Visit to a contract welder of trailer frames and steel gates. They own their cells, run two shifts and repair everything themselves, so downtime and spares matter more to them than brochure figures. They want a six-axis arc welding robot arm for CO2/MAG work. With their sister plants and our dealers I expect 300 a year.

**Work**
- 6 kg at the tool face, centre of mass up to 70 mm ahead and 50 mm off axis; reach 2,012 mm.
- Three large axes at 160°/s or more, wrist axes at 380°/s or more.
- Base swing of at least 300° to serve two stations; the tool must turn at least 340°.
- Repeatability ±0.1 mm.
- 350 A at 60% duty, 1.2 mm wire. The arm carries its own 15 kg spool: 272 mm across, 100 wide, 52 bore.
- The torch enters box frames. Snagged torch cables are their commonest stoppage.

**Site**
- Existing plinths: four M16 anchors on a 380 mm square, two 12 mm dowels.
- Drive cabinets and welding source stand apart; motors get 220 V three-phase.
- Spatter and grinding dust, 0 to 40 °C, IP54.
- Hall hoists lift 320 kg on one hook.

**Repair**
- An operator changes the torch cable in 30 minutes without opening a sealed cover.
- If one of the three large axes runs into its end of travel at full speed, cheap spares must put it right on site. Main structure and gear units must survive.

**Money**
- They will pay about €16,000 for the arm with feeder and torch, without cabinets.
- We are a small machine builder that machines and assembles. Tooling for all parts together may cost €100,000, and we have about 40 fitter-hours for each arm.

**Design reasoning**

**What the load asks of each axis**

I start at the tool. If the tool face is 97 mm from the bend axis, the load's moment there is at most 6 × 9.81 × √(0.167² + 0.05²) = 10.3 N·m. The wrist's own weight adds about 2. About the twist axis it is 6 × 9.81 × 0.05 = 2.9 N·m.

For the reach I put the shoulder 170 mm ahead of the waist axis, then a 780 lower arm, a 205 offset at the elbow and 1,042 to the wrist: 170 + 780 + √(1,042² + 205²) = 2,012 mm. Stretched level, the load alone puts 6 × 9.81 × (0.78 + 1.062 + 0.167) = 118 N·m on the shoulder. With the arm's own weight I estimate 850 N·m there and 280 at the elbow. The arm is mostly carrying itself, so every kilogram beyond the shoulder counts.

**Where the wire and the torch cable go**

A torch cable slung outside the forearm is cheap, but it is what snags in box frames. I run it along the roll axis, between the cheeks of a forked forearm and out through the tool flange. That needs an open bore through the flange, which I make 40 mm, so no motor can sit on the twist axis. A strain-wave reducer in the side of the wrist turns the flange through a ground mitre pair instead.

The spool could ride at the elbow, close to the feeder. It weighs 15.7 kg, and 15.7 × 9.81 × 0.78 = 120 N·m would take over half of what the shoulder drive has spare. It goes on the turntable. The feeder, under 5 kg, stays behind the elbow, where the torch cable is short.

**Drives**

All six are stock keyed servos with brakes and absolute encoders, on stock reducers. That suits the price and the customer's spares shelf.

- J1: 2 kW, gears 28:84 and a hollow 36.75:1 cycloid, 110:1 together. 9.5 × 110 × 0.8 gives about 830 N·m. The hollow lets the harness up the middle.
- J2: 3 kW and 111:1. The reducer limits it to 1,070 N·m, against about 850 needed.
- J3: 1.5 kW and 121:1, 410 N·m against about 280. Driving the elbow from below by a parallel link would take motor and reducer off the arm, but it adds joints and restricts backward travel. J2 can carry them.
- J4: 400 W, belt 30:48 and 50:1, 65 N·m.
- J5: 200 W and 50:1, 24 N·m against 12.
- J6: 100 W, belt 30:20 and 50:1, 7 N·m against 3.

At 180, 180, 205, 430, 430 and 630°/s, J4's motor is closest to its limit: 430 / 6 × 80 = 5,730 rpm of 6,000.

A J5 motor on its own axis would stand about 190 mm out from the forearm's middle. I put both wrist motors across a hump behind the fork and drive forward by belts under covers, which keeps each side within 110 mm.

The cycloids and crossed-roller units contain the main bearings. The drives' peaks exceed what those bearings like, so the controller must plan within tilting moments of 2,450 N·m at J1 and 580 at J4.

**Castings**

Base and turntable are ductile iron: they hardly load a motor, and the turntable takes the stop blows. Every casting beyond the shoulder is A356 aluminium, because iron at 2.7 times the density would use up J2's margin and the hoist's. Welded links would eat fitter-hours in straightening. Metal dies for twelve castings don't fit the tooling money at 300 a year. Sand patterns and core boxes do, so I accept 1° of draft, 3 mm of stock on the main machined faces and walls of 9 mm in the lower arm. The five links and the torch bracket are aged to T6; the covers stay as cast.

Twelve M12 bolts hold the lower arm to the J2 reducer. On hardened washers each gives 48 kN, and friction holds 48 × 0.789 m × 0.15 = 5,680 N·m, twice the drive's peak of 2,690. Pilots centre the link joints, and diamond pins clock the three cycloids' carriers and both ends of the forearm's root.

Sheet brackets, flat covers and motor plates are laser cut. Pulleys, carrier, tubes, stop posts and dowel bushes are turned. One nylon liner for the waist tube is worth a small mould, since nine cables and hoses rub there.

**Running into the end of travel**

At 180°/s the arm holds about ½ × 166 × π² = 819 J about J2 (the inertia is my estimate), and its falling weight brings that to about 1,100 J. A Ø40 × 30 polyurethane buffer takes about 50. A buffer big enough has no room behind the arm, so steel must yield. Two buffers sit on a soft S235 block whose two 100 mm legs taper from 14 to about 8 mm. Slow contact squeezes the buffer; a fast strike bends the legs, and the block is replaced. Its two Ø25 dowels sit in steel bushes pressed into the arm. Straight in the aluminium they might just bring their holes to yield; the bushes are Ø35 outside and lower the pressure there to 25 / 35 = 71%. J1 has a soft Ø26 pin and J3 two soft Ø25 posts on the same principle.

**Cables and hoses**

The harness is gripped in the base and again on the turntable, with about 550 mm free between: 168° / 0.55 m = 305° a metre, in cable made for 360. At J4, 560 mm takes 190°, or 339° a metre. The welding line has 70 mm²; 350 A at 60% heats like 271 A, 3.9 A/mm². From the turntable on it runs outside the arm in clamps, and crosses ahead of the feeder so that the lower arm can't strike it.

The torch cable has its own smooth hose, 27 mm in the bore, from a lip seal in the rear cover to the fork. End fittings up to 26 pass through it with every cover shut.

**Assembly and service**

Waist, elbow, wrist and forearm are built on the bench as units. The waist goes on the base, then come the shoulder drive, lower arm and elbow. The forearm goes in last, before the harness is pulled. The rear connector plate comes out 120 mm on service loops for wiring. Every axis has reamed holes for resetting its zero after a repair. An M16 eyebolt on the shoulder head takes the hook, with the spool off.

**Check against the brief**

- Reach: met, 2,012 mm. Payload: rated torque covers the static load on every axis, using my mass estimates for J2 and J3. Its acceleration and the gear units' life over two shifts aren't shown, and must be worked out from a welding cycle.
- Speed: the motors' top speeds allow 180°/s at the slowest large axis and 430 at the slowest wrist axis; with full load, to be tested.
- Swing and tool turn: met by the joints, 336° and 380°. With J4 and J6 both at an end, the torch cable twists up to 380° between feeder and torch; its life is to be tested.
- Repeatability: to be tested. The mitre pair's 0.03 mm of play alone is 0.03 × 56 / 38 = 0.04 mm at the contact tip. The waist gears' 0.24 mm adds 0.24 / 84 / 36.75 × 2,012 = 0.16 mm at full reach. Together they use up the ±0.1 band, so the waist gears need a closer mesh before release.
- Current: conductor sized as above; heating to be tested.
- Spool (272 × 100, 52 bore), 220 V motors and anchor holes (380 mm square): met, as drawn. The brief doesn't place the plinth's dowels; mine, at ±(150, 190) mm, need the buyer's measurements.
- Snagging: the cable is enclosed from elbow to fork, but lies open between the cheeks; to be tested in a box frame. If it catches, the fork needs a guard, which isn't drawn yet.
- IP54, 0 to 40 °C and the 30-minute cable change: to be tested.
- Hoist: budget 285 kg with wire. The pieces as sized add up to about 293, still under 320, and 278 as lifted, with the spool off; to be weighed.
- End-of-travel strike: to be tested. The margins at J2 are thin. The J3 reducer keeps under 10% by my estimate, and the aluminium round the block's dowel bushes comes to about 71% of yield, so the bushes are gauged after each strike. Both must first be recalculated with weighed masses, and the posts or legs weakened if a margin goes. J4 to J6 have no hard stops, only controller limits.
- Price, tooling and hours: not costed; quotes and an hours plan must settle them. Sand castings, stock drives, laser-cut plates and bench-built units serve them.

The hose that takes the harness past the elbow bends on a radius of only about 60 mm. I treat it as a wear part, inspected at each service. But if it cracks between services, spatter and dust get in, and 220 V cores with only their thin insulation could soon be bare. So each motor's three share a polyurethane jacket 0.5 mm thick, which takes the hose's fill from 32 to 41%. The 24 V and signal cores lie loose, and such a crack can still stop the arm. This stays open: the hose needs a wider bow, or a type rated for flexing at 60 mm.

design.py (build123d, millimetres) builds the pieces and their assembly, and ends with product, the parts list, where each made piece names the folder of its shop programs. Its other words: bodies: what moves as one, the first standing still; joins: how the copies of a body hold; joints: a tree, each at 0 in the pose drawn; couples: gears, screws, belts and cables; cables: drawn only; order: each copy with the way it comes from, and how far; show: about six seconds of the product at work; stands: false if it is held, hung or bolted down; mounted: what a wall, door or bench holds; yearly: how many are made in a year; spec: the ratings, loads, sizes and flows of such a product; drives: what moves each axis; tools: tool points with their payload. Part 1 of 6:

FILE: design.py
"""Six-axis CO2/MAG arc welding robot with a hollow wrist: 6 kg payload, 2,012 mm reach."""
import functools
import math
from bisect import bisect
from itertools import accumulate
from typing import NamedTuple

from build123d import *


# ---------------------------------------------------------------- features and patterns
# A feature has a way (the side that the tool comes from), a level along that axis,
# and spots on the other two axes: (x, y) for Z, (x, z) for Y, (y, z) for X.
WAYS = {"+X": (1, 0, 0), "-X": (-1, 0, 0), "+Y": (0, 1, 0), "-Y": (0, -1, 0), "+Z": (0, 0, 1), "-Z": (0, 0, -1)}
PITCH = {3: 0.5, 4: 0.7, 5: 0.8, 6: 1.0, 8: 1.25, 10: 1.5, 12: 1.75, 14: 2.0, 16: 2.0}
TAP_DRILL = {3: 2.5, 4: 3.3, 5: 4.2, 6: 5.0, 8: 6.8, 10: 8.5, 12: 10.2, 14: 12.0, 16: 14.0}
CLEAR = {3: 3.4, 4: 4.5, 5: 5.5, 6: 6.6, 8: 9, 10: 11, 12: 13.5, 14: 15.5}
HEAD = {3: 5.5, 4: 7, 5: 8.5, 6: 10, 8: 13, 10: 16, 12: 18, 14: 21}  # ISO 4762
KEY = {8: (3, 1.4), 11: (4, 1.8), 14: (5, 2.3), 19: (6, 2.8), 22: (6, 2.8), 35: (10, 3.3)}  # DIN 6885: width, depth in the hub
CENTRE = (0, 0)
DRAFT = 1  # on all castings
STOCK = 3  # on the machined faces of castings
FIT = 0.03  # play of a pilot, off the shaft
LARGE_FIT = 0.1  # the same, from 100 across
JOURNAL = 0.02  # a bearing's journal is so much over size, m5; its outer ring slides in H7
NIP = 0.2  # a flange that clamps a bearing's ring stands so far off its face
GASKET, GASKET_GAP = 1, 0.8  # under each cover, as cut and as squeezed
# Every screw is set with threadlocker; grease plugs, the floor cover and the flanges of reducers, motors and the waist tube with sealant
RUN = 0.06  # play of a running part
LEAD = 0.5  # lead-in chamfer
DRILL_POINT, REAM_SPARE = 140, 0.5  # a reamed hole is drilled so much deeper
# A pilot centres each bolted joint of the links, and one diamond pin clocks it: its shank is n6 and its head g6, both in H7
DOWEL, SMALL_DOWEL, DOWEL_PLAY, DOWEL_TIGHT = (10, 24), (4, 16), 0.01, 0.01
SMALL_SHANK = (3, SMALL_DOWEL[1])  # the small pin is driven in to the shoulder of its head
# Each axis is mastered at two reamed holes, one in each link: J1 to J3 with a pin through both, J4 to J6 with a gauge whose two pins enter both
ZERO_PIN, ZERO_GAUGE = 6, 4


class Faced(NamedTuple):
    """A flat, cut at level over a rectangle."""
    name: str
    way: str
    level: float
    spots: list
    length: float
    width: float
    cutter: float = 63


class Flanked(NamedTuple):
    """A flat that faces up, cut from "-Y" or "+Y" with the side of an end mill; a spot is the middle of its edge."""
    name: str
    way: str
    level: float
    spots: list
    length: float
    depth: float

    @property
    def up(self):
        """Whether the piece's top lies toward the set-up's +y or its -y."""
        return -WAYS[self.way][1]


class BackFaced(NamedTuple):
    """A seat on the far side of a flange, cut by a disc that reaches round the rim; a spot is the middle of the disc."""
    name: str
    way: str
    level: float
    spots: list
    d: float
    width: float


class Bored(NamedTuple):
    """A round seat; with inner, the ring round a spigot."""
    name: str
    way: str
    level: float
    spots: list
    d: float
    depth: float
    lead: float = 0
    inner: float = 0


class Pocket(NamedTuple):
    name: str
    way: str
    level: float
    spots: list
    length: float
    width: float
    radius: float
    depth: float


class Drilled(NamedTuple):
    """kind: "drill", "flat" (a counterbore or spot face) or "ream"."""
    name: str
    way: str
    level: float
    spots: list
    d: float
    depth: float
    kind: str = "drill"


class Tapped(NamedTuple):
    name: str
    way: str
    level: float
    spots: list
    m: int
    depth: float

    @property
    def drill_depth(self):
        return self.depth + 2.5 * PITCH[self.m]


def polar(r, angle, centre=CENTRE):
    return centre[0] + r * math.cos(math.radians(angle)), centre[1] + r * math.sin(math.radians(angle))


def ring(pcd, count, start=0, centre=CENTRE):
    return [polar(pcd / 2, start + k * 360 / count, centre) for k in range(count)]


def four(a, b, centre=CENTRE):
    return [(centre[0] + i * a, centre[1] + j * b) for i, j in ((1, 1), (-1, 1), (-1, -1), (1, -1))]


def moved(spots, by):
    return [(a + by[0], b + by[1]) for a, b in spots]


def point(way, level, spot):
    return Vector({"X": (level, *spot), "Y": (spot[0], level, spot[1]), "Z": (*spot, level)}[way[1]])


def plane(way, level=0, spot=CENTRE):
    return Plane(point(way, level, spot), (0, 1, 0) if way[1] == "X" else (1, 0, 0), WAYS[way])


def place(way, level, spot=CENTRE, turn=0):
    return plane(way, level, spot).location * Rot(0, 0, turn)


def dowel_hole(way, level, spot, dowel):
    return Drilled("dowel hole", way, level, [spot], dowel[0], dowel[1] / 2 + 0.5, "ream")


def zero_hole(way, level, spot, d, depth=8):
    return Drilled("zero hole", way, level, [spot], d, depth, "ream")


def rise(height):
    """What the draft takes off over a height."""
    return height * math.tan(math.radians(DRAFT))


class Motor(NamedTuple):
    """A servo motor: flange face at z = 0, shaft along +z, plugs toward +x."""
    size: float
    pilot: float
    pcd: float
    m: int
    flange: float
    length: float
    cap: tuple
    shaft: float
    shoulder: float
    reach: float
    end_screw: int = 0
    tie_screws: tuple = ()  # the heads on its back
    cap_foot: tuple = ()  # the steps under the encoder's cap: diameter, height

    def holes(self, centre=CENTRE):
        return ring(self.pcd, 4, 45, centre)

    @property
    def plug(self):
        return max(12, round(self.size / 5))

    @property
    def power_plug(self):
        return self.size / 2 + self.plug * 0.8, 0, -self.length + self.plug

    @property
    def power_plug_side(self):
        return self.size / 2 + self.plug * 0.4, self.plug * 0.7, -self.length + self.plug

    @property
    def encoder_plug(self):
        return self.cap[0] / 2 + 10, 0, -self.length - self.cap[1] / 2


class Cycloid(NamedTuple):
    """A cycloidal reducer: output face at z = 0, input side toward +z."""
    output: float
    body: float
    flange_d: float
    flange: tuple
    length: float
    case_holes: list
    case_m: int
    output_holes: list
    output_m: int
    planets: tuple
    sun: float
    bore: float
    dowel: tuple


class Wave(NamedTuple):
    """A strain-wave unit with an input shaft: output face at z = 0, shaft toward +z."""
    output: float
    body: float
    nose: float
    flange_d: float
    flange: tuple
    case_holes: list
    output_holes: list
    output_m: int
    shaft: float
    shoulder: float


class Flange(NamedTuple):
    """A sheet's flange, bent 90 degrees (up: 1 or -1) on the edge a to b, which has the sheet on its left."""
    a: tuple
    b: tuple
    up: int
    length: float
    holes: tuple = ()


class Sheet(NamedTuple):
    """Corners (x, y, radius), holes (spots, d), windows (spots, length, width, radius); bends have a radius of one thickness."""
    thick: float
    corners: list
    holes: tuple = ()
    windows: tuple = ()
    flanges: tuple = ()


def box_corners(x0, x1, y0, y1, r):
    return [(x0, y0, r), (x1, y0, r), (x1, y1, r), (x0, y1, r)]


def centred(length, width, r, centre=CENTRE):
    return box_corners(centre[0] - length / 2, centre[0] + length / 2, centre[1] - width / 2, centre[1] + width / 2, r)


# ---------------------------------------------------------------- axes and pose
SHOULDER = (170, 515)  # J2: ahead of J1, above the floor
ARM_LENGTH = 780
ELBOW_OFFSET = 205
FOREARM_LENGTH = 1042
FLANGE_FACE = 97  # from the wrist centre
LEAN, RISE, BEND = 11.7, 17, 74  # lower arm back, forearm up, wrist down
ARM_FACE = -110  # y of both reducers' output faces

ARM = Pos(SHOULDER[0], 0, SHOULDER[1]) * Rot(0, -90 - LEAN, 0)  # x along the lower arm, z to its back
ELBOW = Pos((ARM * Pos(ARM_LENGTH, 0, 0)).position) * Rot(0, -RISE, 0)  # on J3, x along the forearm
FORE = ELBOW * Pos(0, 0, ELBOW_OFFSET)  # on the J4 line
WRIST = FORE * Pos(FOREARM_LENGTH, 0, 0) * Rot(0, BEND, 0)  # x along J6
WORLD = Location()
ELBOW_HUB = (ARM_LENGTH, 0)
ROLL_AXIS = (0, ELBOW_OFFSET)
WRIST_AXIS = (FOREARM_LENGTH, 0)

# ---------------------------------------------------------------- motors, reducers, gears and belts
MOTOR_1 = Motor(130, 110, 145, 8, 12, 151, (60, 35), 22, 10, 47, tie_screws=tuple(four(56, 28)), cap_foot=((88, 9), (74, 14)))
MOTOR_2 = Motor(180, 114.3, 200, 12, 18, 180, (90, 35), 35, 10, 55, 8)
MOTOR_3 = Motor(100, 95, 115, 8, 10, 158, (60, 28), 19, 8, 45, 6)
MOTOR_4 = Motor(60, 50, 70, 4, 7, 99, (50, 22), 14, 13, 25, 4)
MOTOR_5 = Motor(60, 50, 70, 4, 7, 88, (50, 22), 11, 13, 25, 3)
MOTOR_6 = Motor(40, 30, 46, 4, 5, 85, (36, 20), 8, 13, 25, 3)
SHOULDER_BOLTS = [polar(r, group + a) for group in (0, 120, 240) for r, a in ((71, -16.5), (71, 0), (71, 16.5), (50, 0))]
ELBOW_BOLTS = [(a, b) for b in (-42, 42) for a in (-29, 0, 29)]
CYCLOID_1 = Cycloid(176, 199, 250, (36, 58), 73, ring(232, 12, 15), 10, ring(123, 9), 12, (3, 68, 56), 78, 71, polar(62, 260))
CYCLOID_2 = Cycloid(166, 182, 244, (30, 54), 67, ring(220, 12, 15), 12, SHOULDER_BOLTS, 12, (3, 45, 62), 26, 30, polar(62, 60))
CYCLOID_3 = Cycloid(132, 160, 190, (27, 51), 62, ring(175, 16, 11.25), 8, ELBOW_BOLTS, 14, (2, 41, 60), 20, 24, (-50, 0))
CASE_START, OUTPUT_THREAD, O_RING = 6, 24, 2
WAVE_5 = Wave(54, 72, 5, 90, (28, 35), ring(81, 8), ring(30, 6, 30), 5, 11, 41)
WAVE_6 = Wave(30, 56, 3, 73, (23, 29), ring(65, 6, 30), ring(21, 6), 4, 8, 38)
RATIO_1, RATIO_2, RATIO_3, RATIO_WAVE = 36.75, 111, 121, 50
MODULE, PINION_TEETH, WHEEL_TEETH, BACKLASH = 2, 28, 84, 0.12
MITRE_TEETH, MITRE_WIDTH, MITRE_BACKLASH = 38, 10, 0.015  # ground; a backlash comes off the teeth of each gear
BELT_PITCH, BELT_WIDTH, BELT_THICK, PITCH_LINE = 5, 9, 1.7, 0.57  # HTD 5M
GROOVE_DEPTH, GROOVE_R, GROOVE_FLANK, GROOVE_TIP = 2.2, 1.65, 6, 0.5  # HTD 5M pulley: round bottom, flanks that lean out, round tips
PULLEY_FLANGE, PULLEY_WIDTH, WASHER = 1.5, 12.5, 1.5
WRIST_TEETH, TWIST_MOTOR_TEETH, ROLL_MOTOR_TEETH, ROLL_TEETH = 20, 30, 30, 48
THIN_BEARING, WRIST_BEARING = (80, 100, 10), (75, 95, 10)  # 6816 and 6815
FLANGE_BEARING = (70, 100, 13)  # crossed roller 7013
SEAL_1, SEAL_2, SEAL_3, SEAL_6, SEAL_NOSE = (65, 80, 8), (50, 68, 8), (32, 47, 7), (78, 90, 6), (45, 52, 4)
SHOULDER_RANGE, OVERRUN = (-80, 140), 2  # the stops lie so many degrees past the controller's limits
BUFFER_D, BUFFER_LENGTH, BUFFER_M, BUFFER_STUD = 40, 30, 10, 16  # the stops of J2: polyurethane on a stud, with 12 of stroke, behind the lower arm
ELBOW_RANGE, ELBOW_OVERRUN, ELBOW_STOP_R, ELBOW_STOP_ANGLES = (-78, 150), 1, 112, (-26.5, 51)
STOP_M, STOP_THREAD, STOP_D, STOP_HEIGHT, STOP_SPIGOT, STOP_EAR = 12, 27, 25, 48, (18, 10), 14
ELBOW_BUFFER, ELBOW_BUFFER_SCREWS, ELBOW_BUFFER_SEAT, ELBOW_BUFFER_Y = (40, 28, 25), [(-11, 0), (11, 0)], 5, -90
PLUG_M, GREASE_WAY, GREASE_GROOVE = 10, 5, (14, 2)
# Hardened washers, ISO 7092: bore, outside, thickness. On A356-T6 they bear 48 and 62 kN of preload, which hold 5,680 N m at J2 and 2,680 at J3
BOLT_WASHERS = {12: (13, 20, 2), 14: (15, 24, 2.5), 5: (5.3, 10, 1)}  # the last is ISO 7089, for the forearm root

# ---------------------------------------------------------------- base
FOOT, FOOT_TOP, FOOT_PAD, FOOT_RELIEF = 434, 27, 150, 3
ANCHOR_D, ANCHORS, FOOT_DOWEL_D, FOOT_DOWELS = 18, four(190, 190), 12, [(150, 190), (-150, -190)]  # for M16 anchors and two dowels
FOOT_LIFT_HOLES = four(128, 200)  # M12, for eyebolts while the base is handled alone, or a fork lift's brackets
DRUM_R, DRUM_TOP, LIP_R, LIP_TOP, WELL_R = 216, 153, 209, 164, 203
DECK, DECK_UNDER, DECK_SEAT, DECK_BOSS, RIB = 88, 76, 92, 66, 10
BOX_REAR, BOX_HALF, BOX_BOTTOM, BOX_WALL, BOX_FLANGE = -302, 135, 11, 8, 14
SHOULDER_HALF, SHOULDER_BLEND, SHOULDER_CORNER, FOOT_BLEND, CORE_PRINT = 160, 120, 22, 6, 30
WAIST_ZERO, ZERO_PAD = (-230, 0), LIP_TOP - 0.5
# The stop of J1: a soft steel pin hangs from the turntable and meets a lug in the well at 169 degrees either way. At full speed it bends, takes up
# the arm's 660 J, and is replaced from the tub
STOP_R, STOP_ANGLE, STOP_LUG, STOP_LUG_TOP = 164, 14, (138, 27), 135  # the lug: from this radius, so thick
BASE_EARTH = (-72, 0)
WAIST_DRAIN = polar(62, 100)  # old grease leaves the J1 reducer by a groove to here, and by a hose to the panel
FLOOR_COVER_SEAT, FLOOR_COVER_SCREWS, WEEP_HOLES = 8, ring(384, 6, 30), ring(360, 3)
TUBE_BORE, TUBE_FLANGE, TUBE_TOP, TUBE_SCREWS = 58, (86, 4), 231, ring(76, 4, 45)
PANEL_Z = (BOX_BOTTOM + DRUM_TOP) / 2
PANEL_SCREWS = [*four(BOX_HALF - 9, 63), *four(42, 63)]
PANEL_PULL = 120  # the harness lets the panel out so far: it is wired there, and the entry clamp's screws are reached past it
ENTRY_CLAMP, ENTRY_HALF, ENTRY_HEIGHT = (-215, -200), 75, (26, DECK_UNDER - 6)  # the harness's sealed way out of the rear box
ENTRY_MIDDLE, ENTRY_FLANGE = (0, sum(ENTRY_HEIGHT) / 2), (192, 56, 6)
ENTRY_SCREWS = moved([(side * (ENTRY_HALF + 13), 0) for side in (-1, 1)], ENTRY_MIDDLE)
CAST_GASKET, PANEL_GAP = 2, 1.5  # on a face as cast: as cut and as squeezed
BASE_CUTS = [
    Bored("reducer pad", "+Z", DECK_SEAT + 4 + STOCK, [CENTRE], 204, STOCK),
    Bored("reducer seat", "+Z", DECK_SEAT + 4, [CENTRE], CYCLOID_1.output, 4, LEAD),
    Bored("cable tube seat", "+Z", DECK_SEAT, [CENTRE], SEAL_1[0], 30, LEAD),
    Drilled("reducer bolts", "+Z", DECK_SEAT, CYCLOID_1.output_holes, CLEAR[12], 30),
    Drilled("anchor seats", "+Z", FOOT_TOP, ANCHORS, 36, 2, "flat"),
    Pocket("grease groove", "+Z", DECK_SEAT, [(WAIST_DRAIN[0], WAIST_DRAIN[1] - 16)], GREASE_GROOVE[0], 32 + GREASE_GROOVE[0], GREASE_GROOVE[0] / 2,
           GREASE_GROOVE[1]),
    dowel_hole("+Z", DECK_SEAT, CYCLOID_1.dowel, DOWEL),
    zero_hole("+Z", ZERO_PAD, WAIST_ZERO, ZERO_PIN, 12),
    Faced("feet", "-Z", 0, [(0, y) for y in ((FOOT - FOOT_PAD) / 2, (FOOT_PAD - FOOT) / 2)], FOOT + 150, FOOT_PAD + 40),
    Bored("bolt face", "-Z", DECK_BOSS - STOCK, [CENTRE], 166, STOCK),
    Drilled("anchor holes", "-Z", 0, ANCHORS, ANCHOR_D, FOOT_TOP),
    Drilled("dowel holes", "-Z", 0, FOOT_DOWELS, FOOT_DOWEL_D, FOOT_TOP + 1, "ream"),
    Drilled("grease way", "-Z", DECK_BOSS, [WAIST_DRAIN], GREASE_WAY, DECK_SEAT - DECK_BOSS),
    Tapped("drain fitting", "-Z", DECK_BOSS, [WAIST_DRAIN], PLUG_M, 12),
    Tapped("cable tube screws", "-Z", DECK_BOSS, TUBE_SCREWS, 4, 10),
    Tapped("earth screw", "-Z", DECK_BOSS, [BASE_EARTH], 5, 10),
    Drilled("cover seats", "-Z", FLOOR_COVER_SEAT - 2, FLOOR_COVER_SCREWS, 20, 2, "flat"),
    Tapped("cover screws", "-Z", FLOOR_COVER_SEAT, FLOOR_COVER_SCREWS, 5, 10),
    Tapped("lifting holes", "-Z", 0, FOOT_LIFT_HOLES, 12, FOOT_TOP + 4),
    Tapped("panel screws", "-X", BOX_REAR, moved(PANEL_SCREWS, (0, PANEL_Z)), 5, 10),
    Tapped("harness clamp screws", "-X", ENTRY_CLAMP[0], ENTRY_SCREWS, 5, 13),
]
WAIST_TUBE = [(TUBE_BORE / 2, 0, 1.5), (TUBE_FLANGE[0] / 2, 0, LEAD), (TUBE_FLANGE[0] / 2, TUBE_FLANGE[1], LEAD), ((SEAL_1[0] - RUN) / 2, TUBE_FLANGE[1]),
              ((SEAL_1[0] - RUN) / 2, TUBE_TOP - DECK_BOSS + TUBE_FLANGE[1], 1), (TUBE_BORE / 2, TUBE_TOP - DECK_BOSS + TUBE_FLANGE[1], 1.5)]
# A slippery liner with one wide bore and round mouths keeps the harness off the tube
GUIDE_WALL, GUIDE_PLAY, GUIDE_DRAFT, GUIDE_EAR, GUIDE_SCREWS, GUIDE_SEAT = 2, 0.3, 0.5, 2.5, ring(76, 2, 90), DECK_BOSS - TUBE_FLANGE[1]
GUIDE_R, GUIDE_LENGTH, GUIDE_MOUTH, GUIDE_EAR_SIZE = (TUBE_BORE - GUIDE_PLAY) / 2, TUBE_TOP + 1 - GUIDE_SEAT, 3, 12
TUBE_SCREW_HOLE = 4.8  # ISO 273 coarse
WAIST_TUBE_CUTS = [Drilled("screw holes", "-Z", 0, TUBE_SCREWS, TUBE_SCREW_HOLE, TUBE_FLANGE[1] + 0.2),
                   Tapped("guide screws", "-Z", 0, GUIDE_SCREWS, 4, TUBE_FLANGE[1] + 1.5)]
FLOOR_COVER_D, FLOOR_COVER_THICK = 402, 2
# The harness is gripped where it leaves the rear box and again on the turntable, and lies loose between: J1 twists about 550 of its length, 300 degrees
# a metre, in cable that is made for 360
LINE_D = 15
HARNESS = {  # diameter; y and z in the clamp; x and y in the waist tube
    "welding": (LINE_D, (24, 39), (-3, -17)), "power": (14, (-48, 37), (13, -11)), "signal": (9, (-15, 37), (-16, -10)), "gas": (6, (34, 58), (-1, -2)),
    "J2 power": (15, (-64, 46), (15, 8)), "J1 power": (13, (-47, 59), (0, 17)), "J1 encoder": (6, (3, 46), (-13, 15)), "J2 encoder": (6, (-10, 57), (-12, 5)),
    "earth": (4, (-66, 63), (-21, 1)), "base earth": (4, (-30, 59), None), "grease": (8, (61, 56), None)}

# Connector panel, about its middle; its outer face is z = thickness. Sockets for size 16B housings
SOCKETS, SOCKET_SCREWS, SOCKET_WINDOW = [(-88, 0), (-26, 0)], four(16, 51.5), (35, 86)
WELD_SOCKET, GAS_PORT, DRAIN_PORT, EARTH_STUD = (29, -34), (29, 2), (29, 26), (29, 48)
LOCK_WASHER, LUG = 0.6, 0.8
# The battery and its board come out on a hatch of their own
HATCH_AT, HATCH_WINDOW, HATCH_SCREWS = (85, 0), (62, 108, 2), four(22, 61)
BOARD_AT, BOARD_SIZE, BOARD_THICK, STANDOFF = (0, 20), (56, 60), 1.6, 10
BOARD_HOLES, BOARD_PLUGS = four(24, 26), [(0, 14), (0, -14)]
BATTERY_AT, BATTERY_SCREWS = (0, -33), [(-24, 0), (24, 0)]
PANEL = Sheet(6, centred(2 * BOX_HALF - 4, DRUM_TOP - BOX_BOTTOM - 2, 5), [([WELD_SOCKET], 24.5), ([GAS_PORT, DRAIN_PORT], 12.5)],
              [(SOCKETS, *SOCKET_WINDOW, 3), ([HATCH_AT], *HATCH_WINDOW)])
PANEL_CUTS = [
    Drilled("screw holes", "+Z", PANEL.thick, PANEL_SCREWS, CLEAR[5], PANEL.thick + 0.5),
    Tapped("socket and hatch screws", "+Z", PANEL.thick,
           [p for s in SOCKETS for p in moved(SOCKET_SCREWS, s)] + moved(HATCH_SCREWS, HATCH_AT), 4, PANEL.thick + 1.5),
    Tapped("earth screw", "+Z", PANEL.thick, [EARTH_STUD], 5, PANEL.thick + 2),
]
PANEL_GASKET = Sheet(CAST_GASKET, PANEL.corners, [(PANEL_SCREWS, CLEAR[5])],
                     [([CENTRE], 2 * (BOX_HALF - BOX_FLANGE - 1), DRUM_TOP - BOX_BOTTOM - 2 * BOX_FLANGE, 8)])
ENTRY_GASKET = Sheet(CAST_GASKET, centred(*ENTRY_FLANGE[:2], 3, ENTRY_MIDDLE), [(ENTRY_SCREWS, CLEAR[5])],
                     [([ENTRY_MIDDLE], 2 * ENTRY_HALF - 2, ENTRY_HEIGHT[1] - ENTRY_HEIGHT[0] - 2, 2)])
HATCH = Sheet(3, centred(72, 136, 5), [(HATCH_SCREWS, CLEAR[4])])
HATCH_CUTS = [Tapped("spacers and battery screws", "+Z", HATCH.thick, moved(BOARD_HOLES, BOARD_AT) + moved(BATTERY_SCREWS, BATTERY_AT), 3, HATCH.thick + 1.5)]
HATCH_GASKET = HATCH._replace(thick=GASKET, windows=[([CENTRE], *HATCH_WINDOW)])

# ---------------------------------------------------------------- turntable
PLATE_R, PLATE_UNDER, PLATE_WEB, PLATE_TOP, PLATE_RIM = 250, 167, 178, 190, 236
CASE_SEAT = DECK_SEAT + CYCLOID_1.flange[1]
CHAMBER_R, CHAMBER_TOP, DOME_TOP, MOTOR_PAD = 92, 208, 222, 232
WAIST_PLUGS = [(-61, 30), (-80, -16)]  # the gear chamber's filler and vent
GEAR_SEAT, GEAR_WIDTH, GEAR_SCREWS, SLEEVE_BORE = 186, 14, ring(114, 6), 68  # the screws stand clear of the thin bearing
MOTOR_1_ANGLE = 20.5 * 360 / WHEEL_TEETH  # on a gap of the centre gear
MOTOR_1_AT = polar(MODULE * (PINION_TEETH + WHEEL_TEETH) / 2, MOTOR_1_ANGLE)
TUB_R, TUB_WALL, TUB_TOP = 212, 9, 291
TUB_MOUTH = [(-105, -260, 5), (260, -260, 5), (260, 260, 5), (-72, 260, 5), (-72, 0, 5), (-105, -100, 5)]
BRACKET_SCREWS = [polar(197, a) for a in (116, 138, 154)]
TUB_SCREWS = [polar(197, a) for a in (180, 208, 232)]
GUARD_Y, GUARD_POST = -213, (-108, 284)
GUARD_SCREWS = [*((x, 212) for x in (-74, 14, 102)), GUARD_POST]
STOP_PIN_AT, STOP_BOSS = polar(STOP_R, STOP_ANGLE + 180), PLATE_UNDER + 0.5  # the J1 stop pin
STOP_PIN_D, STOP_PIN_TIP, STOP_PIN_SEAT, STOP_PIN_FLANGE, STOP_SLEEVE = 26, 105, 38, (60, 6), (36, 34)
STOP_PIN_SCREWS = ring(50, 2, STOP_ANGLE + 90)
RAIL = (-108, 118, 224)  # from x, to x, top
JUNCTION_AT, JUNCTION_SEAT = (-5, -165), 198
TURNTABLE_EARTH = (JUNCTION_AT[0] - 29, JUNCTION_AT[1] + 13)
JUNCTION_SIZE, JUNCTION_SCREWS = (44, 40, 80), [(-29, 0), (29, 0)]
PLUG_LENGTH = 24
TRUNK_PLUGS = {"power": (7, 64, 26), "signal": (-11, 44, 18), "gas": (11, 38, 12)}  # on the junction's inner face: x, z, diameter
# The upright: z, rear and front x, near and far y, fullness
UPRIGHT = [(184, -56, 213, -118, 40, 6), (240, -48, 216, -110, 38, 6), (297, -35, 234, -94, 34, 6), (350, -19, 258, -72, 27, 6),
           (400, -6, 280, -54, 18, 6), (460, 3, 298, -50, 6, 6), (476, 45, 299, -48, 2, 6)]
UPRIGHT_WALL, UPRIGHT_BLEND = 9, [(186, 12), (189.5, 9), (191.5, 4.5), (195, 1.5), (200, 0), (208, -3)]  # at its foot: z, so much wider all round
# The apron is a hollow, rounded hump at its foot, which runs out in its near side: z, rear and front x, near y
APRON = [(184, 58, 208, -178), (196, 66, 205, -167), (215, 72, 203, -156), (245, 80, 200, -137), (275, 92, 190, -119), (297, 106, 180, -106),
         (316, 124, 171, -92), (330, 142, 164, -74)]
APRON_FULLNESS, APRON_BACK = 3.5, -30
UPRIGHT_WINDOWS = [("-Y", box_corners(-22, 70, 234, 290, 16)), ("+Y", box_corners(50, 108, 300, 380, 20))]
# The clamp of the J1 and J2 leads, on a pad beside the far window: its y, its screws, and x and z of each lead
LEAD_CLAMP, LEAD_CLAMP_SCREWS = (36, 48), [(124, z) for z in (338, 366)]
MOTOR_LEADS = {"J1 power": (80, 349), "J2 power": (78, 367), "J1 encoder": (96, 346), "J2 encoder": (96, 361)}
HEAD_R, MOTOR_2_FACE, MOTOR_2_BOSS = 135, 35, 116
SEAT_2 = ARM_FACE + CYCLOID_2.flange[1]
LEDGE, LEDGE_Y = [(6, 410, 4), (63, 416, 20), (95, 396, 4), (104, 420, 4), (45, 465, 4), (6, 452, 4)], -61
# The buffers of J2 ride on the lower arm. One meets the top of the ledge, which is cored from the upright; the other a lug behind the grey hose
STOP_LEDGE, STOP_LEDGE_ROOM = [(2, 406, 4), (63, 416, 4), (69, 424, 3), (42, 469, 3), (2, 455, 4)], [(13, 419, 5), (54, 426, 5), (37, 455, 5), (13, 447, 5)]
FRONT_LUG, FRONT_LUG_FACING, STOPS_Y, BUFFER_Y = [(205, 366, 13), (190, 332, 13)], 13, -108, -90
# Behind the lug the wall is thickened inward, up to the head and out to the front wall: its section in y and z, from x, to x
LUG_BACKING, LUG_BACKING_SPAN = [(-84, 300, 0), (-46, 345, 20), (-36, 420, 0), (-84, 420, 0)], (160, 290)
LEDGE_TOP = [Vector(*corner[:2]) for corner in STOP_LEDGE[3:]]
SHOULDER_STOPS = [  # the place that is struck, and the way that it faces
    (tuple((LEDGE_TOP[0] + LEDGE_TOP[1]) / 2)[:2], 90 + Vector(1, 0).get_angle(LEDGE_TOP[0] - LEDGE_TOP[1])),
    (polar(FRONT_LUG[0][2], FRONT_LUG_FACING, FRONT_LUG[0]), FRONT_LUG_FACING)]
SHOULDER_ZERO, ZERO_EAR = (150, 5, 40), (-58, -22)  # radius and angle on the lower arm, and how far that leans back when it is pinned
ZERO_EAR_AT = [polar(r, 90 + sum(SHOULDER_ZERO[1:]), SHOULDER) for r in (SHOULDER_ZERO[0], HEAD_R - 10)]
# The robot is lifted by an M16 eyebolt, rated 700 kg, on the shoulder head behind the lower arm. With the spool off, J2 at 15 and J3 at -60 degrees, its 278 kg
# hang 240 below the hook and within 9 degrees of level, and the sling clears every link
EYE_AT, EYE_SEAT, EYE_BOSS, EYE_M, EYE_SHANK = (SHOULDER[0], -37), SHOULDER[1] + HEAD_R + 2, 40, 16, 27
TURNTABLE_CUTS = [
    Bored("case face", "-Z", CASE_SEAT - STOCK, [CENTRE], 266, STOCK, inner=186),
    Bored("case seat", "-Z", CASE_SEAT, [CENTRE], CYCLOID_1.body, 29, 1),
    Bored("bearing seat", "-Z", CHAMBER_TOP, [CENTRE], THIN_BEARING[1], THIN_BEARING[2], LEAD),
    Bored("ring relief", "-Z", CHAMBER_TOP + THIN_BEARING[2], [CENTRE], 93, 1),
    Bored("seal seat", "-Z", CHAMBER_TOP + THIN_BEARING[2] + 1, [CENTRE], SEAL_1[1], SEAL_1[2], LEAD),
    Bored("tube bore", "-Z", CHAMBER_TOP + THIN_BEARING[2] + 1 + SEAL_1[2], [CENTRE], SEAL_1[0] + 3, 6),
    Pocket("gate flat", "-Z", PLATE_UNDER, [(0.8 - PLATE_R - 12, 0)], 24, 76, 11, PLATE_TOP - PLATE_UNDER + 1),
    Tapped("case screws", "-Z", CASE_SEAT, CYCLOID_1.case_holes, 10, 20),
    Bored("stop pin seat", "-Z", STOP_BOSS, [STOP_PIN_AT], STOP_PIN_SEAT, PLATE_TOP - STOP_BOSS + 1, LEAD),
    zero_hole("-Z", STOP_BOSS, WAIST_ZERO, ZERO_PIN, PLATE_TOP - STOP_BOSS + 1),
    Faced("motor pad", "+Z", MOTOR_PAD, [(MOTOR_1_AT[0] + 29, MOTOR_1_AT[1] + 4)], 214, 146, 50),
    Bored("motor pilot", "+Z", MOTOR_PAD, [MOTOR_1_AT], MOTOR_1.pilot, 6, LEAD),
    Bored("pinion pocket", "+Z", MOTOR_PAD - 6, [MOTOR_1_AT], 68, 44),
    Tapped("motor screws", "+Z", MOTOR_PAD, MOTOR_1.holes(MOTOR_1_AT), 8, 15),
    Drilled("cover seats", "+Z", TUB_TOP + 2, BRACKET_SCREWS + TUB_SCREWS, 32, 2, "flat"),
    Tapped("cover screws", "+Z", TUB_TOP, BRACKET_SCREWS + TUB_SCREWS, 6, 14),
    Tapped("grease plugs", "+Z", DOME_TOP, WAIST_PLUGS, PLUG_M, DOME_TOP - CHAMBER_TOP + 3),
    Pocket("junction pad", "+Z", JUNCTION_SEAT + STOCK, [JUNCTION_AT], 80, 48, 8, STOCK),
    Tapped("junction screws", "+Z", JUNCTION_SEAT, moved(JUNCTION_SCREWS, JUNCTION_AT), 4, 10),
    Tapped("earth screw", "+Z", JUNCTION_SEAT, [TURNTABLE_EARTH], 5, 10),
    Bored("shoulder face", "-Y", SEAT_2 - 6, [SHOULDER], 250, 6, inner=170),
    Bored("shoulder seat", "-Y", SEAT_2, [SHOULDER], CYCLOID_2.body, 30, 1),
    Bored("shoulder seal seat", "-Y", SEAT_2 + 30, [SHOULDER], SEAL_2[1], SEAL_2[2], LEAD),
    Bored("input gear bore", "-Y", SEAT_2 + 30 + SEAL_2[2], [SHOULDER], SEAL_2[0] + 6, 10),
    Tapped("shoulder case screws", "-Y", SEAT_2, moved(CYCLOID_2.case_holes, SHOULDER), 12, 24),
    Pocket("guard face", "-Y", GUARD_Y - STOCK, [((RAIL[0] + RAIL[1]) / 2, 216)], 250, 32, 9, STOCK),
    Pocket("guard post face", "-Y", GUARD_Y - STOCK, [(GUARD_POST[0], 258)], 32, 90, 9, STOCK),
    Tapped("guard screws", "-Y", GUARD_Y, GUARD_SCREWS, 5, 9),
    Bored("motor face", "+Y", MOTOR_2_FACE + STOCK, [SHOULDER], 2 * MOTOR_2_BOSS + 4, STOCK, inner=100),
    Bored("shoulder motor pilot", "+Y", MOTOR_2_FACE, [SHOULDER], MOTOR_2.pilot, 13, LEAD),
    Flanked("eyebolt seat", "+Y", EYE_AT[1] + EYE_BOSS / 2, [(EYE_AT[0], EYE_SEAT)], EYE_BOSS + 4, EYE_BOSS + 1),
    Tapped("shoulder motor screws", "+Y", MOTOR_2_FACE, MOTOR_2.holes(SHOULDER), 12, 20),
]


def grease_port(way, level, spot, length):
    return [Drilled("grease way", way, level, [spot], GREASE_WAY, length), Tapped("grease plug", way, level, [spot], PLUG_M, 12)]


VENT_FRAME, SHOULDER_VENT = Pos(SHOULDER[0], 0, SHOULDER[1]) * Rot(0, -30, 0), ("+Z", HEAD_R, (0, SEAT_2 + 22))
TURNTABLE_SLANTED_CUTS = [(VENT_FRAME, grease_port(*SHOULDER_VENT, 46))]
TURNTABLE_JIG_CUTS = [
    Tapped("eyebolt", "+Z", EYE_SEAT, [EYE_AT], EYE_M, EYE_SHANK + 3),
    Tapped("lead clamp screws", "+Y", LEAD_CLAMP[0], LEAD_CLAMP_SCREWS, 5, 10),
    Tapped("stop pin screws", "+Z", PLATE_TOP, moved(STOP_PIN_SCREWS, STOP_PIN_AT), 5, 12),
    zero_hole("+Y", ZERO_EAR[1], ZERO_EAR_AT[0], ZERO_PIN, ZERO_EAR[1] - ZERO_EAR[0] + 1),
]
STOP_PIN_NECK = STOP_BOSS - (STOP_PIN_SEAT - STOP_PIN_D) / 2
STOP_PIN = [(0, STOP_PIN_TIP), (STOP_PIN_D / 2, STOP_PIN_TIP, 1), (STOP_PIN_D / 2, STOP_PIN_NECK), ((STOP_PIN_SEAT - RUN) / 2, STOP_BOSS),
            ((STOP_PIN_SEAT - RUN) / 2, PLATE_TOP), (STOP_PIN_FLANGE[0] / 2, PLATE_TOP, LEAD), (STOP_PIN_FLANGE[0] / 2, PLATE_TOP + STOP_PIN_FLANGE[1], LEAD),
            (0, PLATE_TOP + STOP_PIN_FLANGE[1])]
STOP_PIN_CUTS = [Drilled("screw holes", "+Z", PLATE_TOP + STOP_PIN_FLANGE[1], STOP_PIN_SCREWS, CLEAR[5], STOP_PIN_FLANGE[1] + 0.2)]
JOURNAL_R = (THIN_BEARING[0] + JOURNAL) / 2
WHEEL_R, PINION_R = MODULE * (WHEEL_TEETH + 2) / 2, MODULE * (PINION_TEETH + 2) / 2
GEAR_HUB = CHAMBER_TOP - GEAR_SEAT
CENTRE_GEAR = [(CYCLOID_1.sun / 2, 0, LEAD), (WHEEL_R, 0), (WHEEL_R, GEAR_WIDTH), (43, GEAR_WIDTH), (43, GEAR_HUB, LEAD), (JOURNAL_R, GEAR_HUB),
               (JOURNAL_R, GEAR_HUB + THIN_BEARING[2], LEAD), (SLEEVE_BORE / 2, GEAR_HUB + THIN_BEARING[2], LEAD), (SLEEVE_BORE / 2, 3), (CYCLOID_1.sun / 2, 3)]
CENTRE_GEAR_CUTS = [Drilled("screw holes", "-Z", 0, GEAR_SCREWS, CLEAR[5], GEAR_WIDTH + 0.2)]
PINION_LENGTH, PINION_WIDTH, PINION_HUB, SET_SCREW_AT = MOTOR_1.reach - MOTOR_1.shoulder, GEAR_WIDTH + 2, 44, 10
PINION = [(MOTOR_1.shaft / 2, 0, LEAD), (PINION_HUB / 2, 0, LEAD), (PINION_HUB / 2, PINION_LENGTH - PINION_WIDTH), (PINION_R, PINION_LENGTH - PINION_WIDTH),
          (PINION_R, PINION_LENGTH), (MOTOR_1.shaft / 2, PINION_LENGTH, LEAD)]
PINION_CUTS = [Tapped("set screw", "-X", -PINION_HUB / 2, [(0, SET_SCREW_AT)], 6, 13)]
TUB_COVER_THICK = 3
TUB_COVER_EDGE = [(-5, -260, 0), (-5, -122, 8), (-68, -122, 8), (-68, 260, 0), (-260, 260, 0), (-260, -260, 0)]
GLAND_AT, SMALL_GLAND_AT = (-72, 272), (-33, 265)
GUARD = Sheet(3, [(-115, 203, 20), (145, 203, 26), (88, 297, 30), (-115, 297, 3)], [(GUARD_SCREWS, CLEAR[5]), ([GLAND_AT], 25.5), ([SMALL_GLAND_AT], 12.5)])

# Spool and its bracket; the bracket's face is at y = SPOOL_Y
SPOOL_AT, SPOOL_Y, SPOOL_D, SPOOL_WIDTH, SPOOL_BORE, SPOOL_GUARD_D = (-211, 379), 220, 272, 100, 52, 338
HUB_SCREWS = ring(76, 3, 45, SPOOL_AT)
HUB_FLANGE, HUB_THREAD, HUB_LENGTH, SPOOL_START, SPINDLE_LENGTH, GUARD_WALL, GUARD_DEPTH = 10, 48, 128, 18, 131, 2, 122
BRACKET_FOOT, BRACKET_TOP, BRACKET_THICK = TUB_TOP + TUB_COVER_THICK, 571, 5
FOOT_EDGE, TOP_EDGE = BRACKET_FOOT + 2 * BRACKET_THICK, BRACKET_TOP - 2 * BRACKET_THICK
CONDUIT_AT, CONDUIT_END = (-312, SPOOL_Y + SPOOL_START + SPOOL_WIDTH / 2), 685
SPOOL_BRACKET = Sheet(BRACKET_THICK,
                      [(-212, FOOT_EDGE, 0), (-68, FOOT_EDGE, 0), (-68, FOOT_EDGE + 10, 0), (-261, 507, 5), (-261, TOP_EDGE, 0),
                       (-362, TOP_EDGE, 0), (-362, 459, 5)],
                      [(HUB_SCREWS, CLEAR[5])], (),
                      [Flange((-212, FOOT_EDGE), (-68, FOOT_EDGE), 1, 138, [([(x + 212, SPOOL_Y - 2 * BRACKET_THICK - y) for x, y in BRACKET_SCREWS], 7.5)]),
                       Flange((-261, TOP_EDGE), (-362, TOP_EDGE), -1, 88, [([(-261 - CONDUIT_AT[0], CONDUIT_AT[1] - SPOOL_Y - BRACKET_THICK)], 16.5)])])

# ---------------------------------------------------------------- lower arm
# Rows: along, front and back edge, inner and outer side (as -y), fullness (outer, inner), parting
ARM_PARTING, ARM_WALL, HUB_FLOOR, BOLT_SEAT, HUB_FACE = 140, 9, 138, 136, 106
ARM_ROWS = [(a, front, back, inner, outer, (n, 5), ARM_PARTING) for a, front, back, inner, outer, n in (
    (-126, -126, 126, 112, 168, 5), (94, -101, 130, 112, 192, 4.2), (174, -76, 130, 112, 208, 3.5), (262, -54, 128, 112, 215, 3.2),
    (342, -41, 126, 113, 214, 3.2),
    (418, -33, 123, 114, 211, 3.2), (495, -35, 120, 114, 207, 3.2), (556, -43, 117, 113, 203, 3.2), (612, -55, 113, 112, 197, 3.5),
    (690, -73, 107, 112, 182, 4.2),
    (ARM_LENGTH + 99, -99, 99, 112, 166, 5))]
ARM_HUB_R = (-ARM_ROWS[0][0], ARM_ROWS[-1][0] - ARM_LENGTH)
SCOOPS = [[(0, 0, 116), (150, 22, 78)], [(ARM_LENGTH, 0, 88), (672, 22, 74)]]
HUBS = [(CENTRE, 112, 96), (ELBOW_HUB, 85, 78)]  # centre, radius of the plate, radius of the boss
HOSE_CLAMPS, HOSE_PAD, HOSE_D, HOSE_CLAMP_PITCH = [(192, 23), (632, 26)], 128, 28.5, 62
# The hose is a flexible conduit of size NW 23, 23 in the bore. Between the two junctions each motor's three 220 V cores
# share a polyurethane jacket, 0.5 thick: 5.5 across for J3 and 4 for J4 to J6. The other cores lie loose, and all together fill 41% of it.
# Count and diameter: 3 x 2.1 for J3, 9 x 1.4 for J4 to J6, 10 x 1.1 for the brakes and the collision switch, 4 x 1.6 for the feeder, all in ETFE;
# 4 x 4 screened for the encoders, 4 for the earth and 6 for the gas
LINE_CLAMPS, LINE_PAD, LINE_CLAMP_PITCH = [(262, 36), (546, 30)], [218, 206], 42
SADDLE_LINER = 2  # rubber, as squeezed
ARM_EARTH, ARM_EARTH_SEAT = (146, 22), 123  # under the hose
# The inner wall grows to twice its thickness under the elbow's lug
ARM_ROOM_ROWS = [*ARM_ROWS[1:-2], *((a, front, back, 112 + ARM_WALL, outer, (n, 5), ARM_PARTING)
                                    for a, front, back, outer, n in ((690, -73, 107, 182, 4.2), (715, -80, 104, 177, 4.5)))]
GREASE_PLUGS = [(-74, 0), (ARM_LENGTH + 56, 0)]  # a groove leads from each to the reducer's bore


def on_arm(lean, x, z):
    """Where a place on the turntable lies on the lower arm, when that leans so far forward."""
    dx, dz = x - SHOULDER[0], z - SHOULDER[1]
    return polar(math.hypot(dx, dz), math.degrees(math.atan2(dz, dx)) - 90 + lean)


def astride(spots, pitch):
    return [(a, b + side * pitch / 2) for a, b in spots for side in (-1, 1)]


LUG_ROOT = ARM_PARTING - 4
# Each buffer of J2: its seat, as a place on the arm, and the way that it points
SHOULDER_STRIKES = [(on_arm(lean, *polar(BUFFER_LENGTH, facing, spot)), facing + 90 + lean)
                    for (spot, facing), lean in zip(SHOULDER_STOPS, (SHOULDER_RANGE[0] - OVERRUN, SHOULDER_RANGE[1] + OVERRUN))]
# Both sit on the head of a soft steel stop block. In a strike at full speed the buffer goes solid and the block's two tapered legs bend; the block is then
# replaced. Two dowels carry the blow from its foot into steel bushes in a pad of the arm. Its x and y are the arm's x and z, and its top face lies on the pad
STOP_BLOCK_THICK, STOP_HEAD_FLATS = 30, (21, 23)  # each flat, from its buffer's axis: toward J2, away from it
STOP_LEGS, STOP_LEG_ENDS, STOP_LEG_WIDTHS, STOP_LEG_FILLET, STOP_WAIST_R = (-10, 50), (178, 278), (14, 8), 9, 50  # widths: at the ends, at the waist
STOP_FOOT, STOP_FOOT_MIDDLE, STOP_FOOT_CORNER = (46, 148), 41, 6
STOP_DOWEL, STOP_DOWEL_SEAT, STOP_DOWEL_PITCH, STOP_DOWEL_PLAY, STOP_DOWEL_VENT = (25, 50), 26, 104, 0.2, 8
STOP_BUSH, STOP_BUSH_TIGHT = (35, 24), 0.04  # outside, length; it ends 0.5 under the pad's face
STOP_BLOCK_M, STOP_BLOCK_SCREW_PITCH = 12, 36
STOP_FOOT_AT, STOP_BLOCK_SEAT = (STOP_LEG_ENDS[1] + STOP_FOOT[0] / 2, STOP_FOOT_MIDDLE), STOP_BLOCK_THICK / 2 - BUFFER_Y
STOP_DOWELS, STOP_BLOCK_SCREWS = (astride([STOP_FOOT_AT], pitch) for pitch in (STOP_DOWEL_PITCH, STOP_BLOCK_SCREW_PITCH))
STOP_PAD, STOP_PAD_BOSS = (STOP_FOOT[0] + 24, STOP_FOOT[1] + 10), 22  # inside the arm it stays under the hose, with a boss over each dowel
ZERO_BOSS, ZERO_BOSS_FACE = [(*polar(*SHOULDER_ZERO[:2]), 9), (*ARM_EARTH, 8)], 109  # under the block's head, which lets the zero pin through

STOP_BLOCK_HOLD_DOWNS = [ZERO_BOSS[0][:2], STOP_FOOT_AT]  # the block is screwed down through these while it is milled


def leg_edge(leg, side):
    """The corners of one edge of a leg of the stop block, from its head to its foot."""
    end, waist = (leg + side * width / 2 for width in STOP_LEG_WIDTHS)
    return [(STOP_LEG_ENDS[0], end, STOP_LEG_FILLET), (sum(STOP_LEG_ENDS) / 2, waist, STOP_WAIST_R), (STOP_LEG_ENDS[1], end, STOP_LEG_FILLET)]


def head_flat(strike, side):
    """The two corners of a buffer's flat, the one toward J2 first."""
    seat, way = strike
    return [(*polar(reach, way + side * turn, seat), 1) for reach, turn in zip(STOP_HEAD_FLATS, (90, -90))]


STOP_BLOCK_OUTLINE = [*head_flat(SHOULDER_STRIKES[1], -1), *leg_edge(STOP_LEGS[0], -1), *centred(*STOP_FOOT, STOP_FOOT_CORNER, STOP_FOOT_AT),
                      *leg_edge(STOP_LEGS[1], 1)[:0:-1], *head_flat(SHOULDER_STRIKES[0], 1)[::-1]]
STOP_BLOCK_WINDOW = [*leg_edge(STOP_LEGS[0], 1), *leg_edge(STOP_LEGS[1], -1)[::-1]]
STOP_BLOCK_CUTS = [
    Bored("dowel seat", "+Z", STOP_BLOCK_THICK, STOP_DOWELS, STOP_DOWEL[0], STOP_DOWEL_SEAT, LEAD),
    Drilled("dowel vents", "+Z", STOP_BLOCK_THICK, STOP_DOWELS, STOP_DOWEL_VENT, STOP_BLOCK_THICK + 0.2),
    Drilled("zero pin's way and tooling hole", "+Z", STOP_BLOCK_THICK, STOP_BLOCK_HOLD_DOWNS, ZERO_PIN + 2, STOP_BLOCK_THICK + 0.2),
    Drilled("screw holes", "+Z", STOP_BLOCK_THICK, STOP_BLOCK_SCREWS, CLEAR[STOP_BLOCK_M], STOP_BLOCK_THICK + 0.2),
]
BUFFER_SEATS = [place("+Z", STOP_BLOCK_THICK / 2, seat, way) * Rot(0, 90, 0) for seat, way in SHOULDER_STRIKES]
STOP_BLOCK_SLANTED_CUTS = [(seat, [Tapped("buffer stud", "+Z", 0, [CENTRE], BUFFER_M, BUFFER_STUD + 3)]) for seat in BUFFER_SEATS]
ELBOW_STRIKES = [angle - 90 + limit + side * ELBOW_OVERRUN for angle, limit, side in zip(ELBOW_STOP_ANGLES, ELBOW_RANGE, (-1, 1))]


def ahead_of_stop(k, r, ahead):
    """A place on the lower arm: r from J3 on the line where stop k strikes, then so far toward the lug."""
    return polar(ahead, ELBOW_STRIKES[k] + (-90, 90)[k], polar(r, ELBOW_STRIKES[k], ELBOW_HUB))


# The elbow's lug is a wedge with a buffer on each flank; its buttress is lower, and lets the feeder pass
LUG_FLANK, LUG_REACH = STOP_D / 2 + ELBOW_BUFFER[2], (90, 130, 160)
LUG_FOOT = LUG_FLANK - rise(LUG_ROOT + ELBOW_BUFFER_Y)
ELBOW_LUG = [(*ahead_of_stop(k, LUG_REACH[end], LUG_FOOT), 3) for k, end in ((0, 0), (1, 0), (1, 1), (0, 1))]
ELBOW_BUTTRESS = [(*ahead_of_stop(0, ELBOW_STOP_R, LUG_FOOT + 1), 3), (*ahead_of_stop(1, LUG_REACH[1] - 1, LUG_FOOT + 1), 3), (650, 104, 12),
                  (*ahead_of_stop(0, LUG_REACH[2], LUG_FOOT + 1), 6)]
ELBOW_LUG_END, BUTTRESS_END = 69, 79
ELBOW_BUFFER_SEATS = [place("-Y", ELBOW_BUFFER_Y, ahead_of_stop(k, ELBOW_STOP_R, LUG_FLANK), ELBOW_STRIKES[k] + (90, -90)[k]) * Rot(0, 90 + DRAFT, 0)
                      for k in (0, 1)]
ARM_SLANTED_CUTS = [(seat, [Tapped("buffer screws", "+Z", 0, ELBOW_BUFFER_SCREWS, 4, 10.5)]) for seat in ELBOW_BUFFER_SEATS]
ELBOW_ZERO = (106, 138)  # radius and angle on the lower arm; it is pinned with the forearm square to that
ARM_CUTS = [
    *[cut for (centre, _, boss), unit in zip(HUBS, (CYCLOID_2, CYCLOID_3)) for cut in (
        Bored("hub face", "+Y", STOCK - HUB_FACE, [centre], 2 * boss + 2, STOCK, inner=unit.output - 20),
        Bored("reducer seat", "+Y", STOCK - HUB_FACE, [centre], unit.output, STOCK - HUB_FACE - ARM_FACE))],
    Drilled("shoulder bolt seats", "-Y", -HUB_FLOOR, SHOULDER_BOLTS, BOLT_WASHERS[12][1] + 2, HUB_FLOOR - BOLT_SEAT, "flat"),
    Drilled("shoulder bolts", "-Y", -BOLT_SEAT, SHOULDER_BOLTS, CLEAR[12], 28),
    Drilled("elbow bolt seats", "-Y", -HUB_FLOOR, moved(ELBOW_BOLTS, ELBOW_HUB), BOLT_WASHERS[14][1] + 2, HUB_FLOOR - BOLT_SEAT, "flat"),
    Drilled("elbow bolts", "-Y", -BOLT_SEAT, moved(ELBOW_BOLTS, ELBOW_HUB), CLEAR[14], 28),
    *[dowel_hole("+Y", ARM_FACE, *moved([unit.dowel], centre), DOWEL) for centre, unit in ((CENTRE, CYCLOID_2), (ELBOW_HUB, CYCLOID_3))],
    Pocket("stop block pad", "+Y", STOCK - STOP_BLOCK_SEAT, [STOP_FOOT_AT], STOP_PAD[0] + 4, STOP_PAD[1] + 4, 9, STOCK),
    Bored("stop bush seats", "+Y", -STOP_BLOCK_SEAT, STOP_DOWELS, STOP_BUSH[0], STOP_BUSH[1] + 0.5, LEAD),
    Tapped("stop block screws", "+Y", -STOP_BLOCK_SEAT, STOP_BLOCK_SCREWS, STOP_BLOCK_M, HOSE_PAD - STOP_BLOCK_SEAT + 4),
    zero_hole("+Y", -ZERO_BOSS_FACE, ZERO_BOSS[0][:2], ZERO_PIN),
    zero_hole("+Y", -ELBOW_LUG_END, polar(*ELBOW_ZERO, ELBOW_HUB), ZERO_PIN, 10),
    Drilled("earth seat", "-Y", -ARM_EARTH_SEAT - STOCK, [ARM_EARTH], 28, STOCK, "flat"),
    Tapped("earth screw", "-Y", -ARM_EARTH_SEAT, [ARM_EARTH], 5, 9),
    *[Pocket("grease groove", "+Y", ARM_FACE, [((hub + plug) / 2, 0)], abs(plug - hub) + GREASE_GROOVE[0], GREASE_GROOVE[0],
             GREASE_GROOVE[0] / 2, GREASE_GROOVE[1])
      for hub, (plug, _) in zip((0, ARM_LENGTH), GREASE_PLUGS)],
    *[cut for spot in GREASE_PLUGS for cut in grease_port("-Y", -HUB_FLOOR, spot, 29)],
    *[cut for spot in HOSE_CLAMPS for cut in (
        Pocket("hose clamp pad", "-Y", -HOSE_PAD - STOCK, [spot], 26, HOSE_CLAMP_PITCH + 24, 9, STOCK),
        Tapped("hose clamp screws", "-Y", -HOSE_PAD, astride([spot], HOSE_CLAMP_PITCH), 5, 9))],
    *[cut for spot, pad in zip(LINE_CLAMPS, LINE_PAD) for cut in (
        Pocket("line clamp pad", "-Y", -pad - STOCK, [spot], 30, LINE_CLAMP_PITCH + 30, 9, STOCK),
        Tapped("line clamp screws", "-Y", -pad, astride([spot], LINE_CLAMP_PITCH), 5, 9))],
]

# ---------------------------------------------------------------- elbow; x along the forearm, z up from J3
ELBOW_R, MOTOR_3_FACE, MOTOR_3_BOSS = 98, 20, 70
SEAT_3 = ARM_FACE + CYCLOID_3.flange[1]
ELBOW_STOPS = [polar(ELBOW_STOP_R, a) for a in ELBOW_STOP_ANGLES]
STOP_POST = [(CLEAR[STOP_M] / 2, -STOP_SPIGOT[1] + 0.5), ((STOP_SPIGOT[0] - FIT) / 2, -STOP_SPIGOT[1] + 0.5, LEAD), ((STOP_SPIGOT[0] - FIT) / 2, 0),
             (STOP_D / 2, 0, 0.3), (STOP_D / 2, STOP_HEIGHT, 1), ((HEAD[STOP_M] + 1) / 2, STOP_HEIGHT, 0.3), ((HEAD[STOP_M] + 1) / 2, STOP_HEIGHT - STOP_M),
             (CLEAR[STOP_M] / 2, STOP_HEIGHT - STOP_M)]
ELBOW_VENT = "-Z", -ELBOW_R, (0, SEAT_3 + 19)
ELBOW_EAR = [(*polar(r, ELBOW_ZERO[1] + 90), size) for r, size in ((ELBOW_ZERO[0], 9), (ELBOW_R - 12, 12))]
BARREL_R, BLOCK_REAR, BLOCK_FRONT, BLOCK_SIDE = 79, 140, 306, -125
BLOCK = [(BLOCK_REAR - STOCK, -90, 6), (300, -90, 45), (300, 81, 45), (BLOCK_REAR - STOCK, 81, 6)]  # about the J4 line
BLOCK_ROOM = [(0, 0, 71), (-97, 48, 20), (-97, -48, 20)]
TOP_RIBS = [(176, 74), (250, 73)]
SPOUT_FLOOR = (171, -90, 14)  # a rib that closes the side cover's spout from below
STRUT = [(80, -67, 8), (299, 128, 8), (285, 170, 8), (150, 170, 8), (143, 112, 14), (83, 89, 20), (20, 60, 8)]
STRUT_ROOM = [(118, -16, 8), (244, 96, 8), (244, 142, 8), (152, 142, 8), (151, 104, 12), (92, 78, 8)]
STRUT_PANEL = [(118, -8, 6), (246, 102, 6), (148, 102, 6), (94, 74, 6)]
STRUT_SIDES = (50, 22)
# The welding line crosses the lower arm's plane at this x and z, ahead of the feeder and outside the arm's sweep, and a saddle on a rib of the strut holds it
# there; only then does it turn back to the feeder. Led straight to the feeder's corner it would be struck from 130 degrees of J3
LINE_CROSSING, LINE_SADDLE_Y, LINE_RIB = (80, 114), -48, (-58, 3)
LINE_SEAT = LINE_CROSSING[1] - LINE_D / 2 - SADDLE_LINER
FEEDER_PAD, PAD_HALF, PAD_SCREWS = -120, 56, [(y, z) for y in (-28, 28) for z in (7, 72)]
BULKHEAD = (250, 262)
LEAD_HOLE, LEAD_HOLE_D = (160, 72), 25
GROMMET_LEADS = {"J3 power": (9, (0, -5)), "feeder": (6, (-3.5, 5.5)), "J3 encoder": (5, (5.5, 4)), "gas": (4, (-8, -1.5))}  # diameter, x and z from its middle
# Large-bore J4 reducer, size 32, from its fixed face
ROLL_BODY, ROLL_PILOT, ROLL_OUTPUT, ROLL_LENGTH, ROLL_SKIRT, ROLL_SHAFT, ROLL_BORE, ROLL_TAIL = 118, 90, 142, 58, 22, 57, 50, 17
ROLL_CAM, ROLL_HUB, ROLL_CASE_HOLES, ROLL_PULLEY_HOLES = 79, (70, 10), ring(104, 8, 22.5), ring(62, 6)


def about_ribs(r, angles):
    """Places at these angles to both sides of the root's upper and lower rib."""
    return [polar(r, up + side * a) for up in (90, 270) for side in (-1, 1) for a in angles]
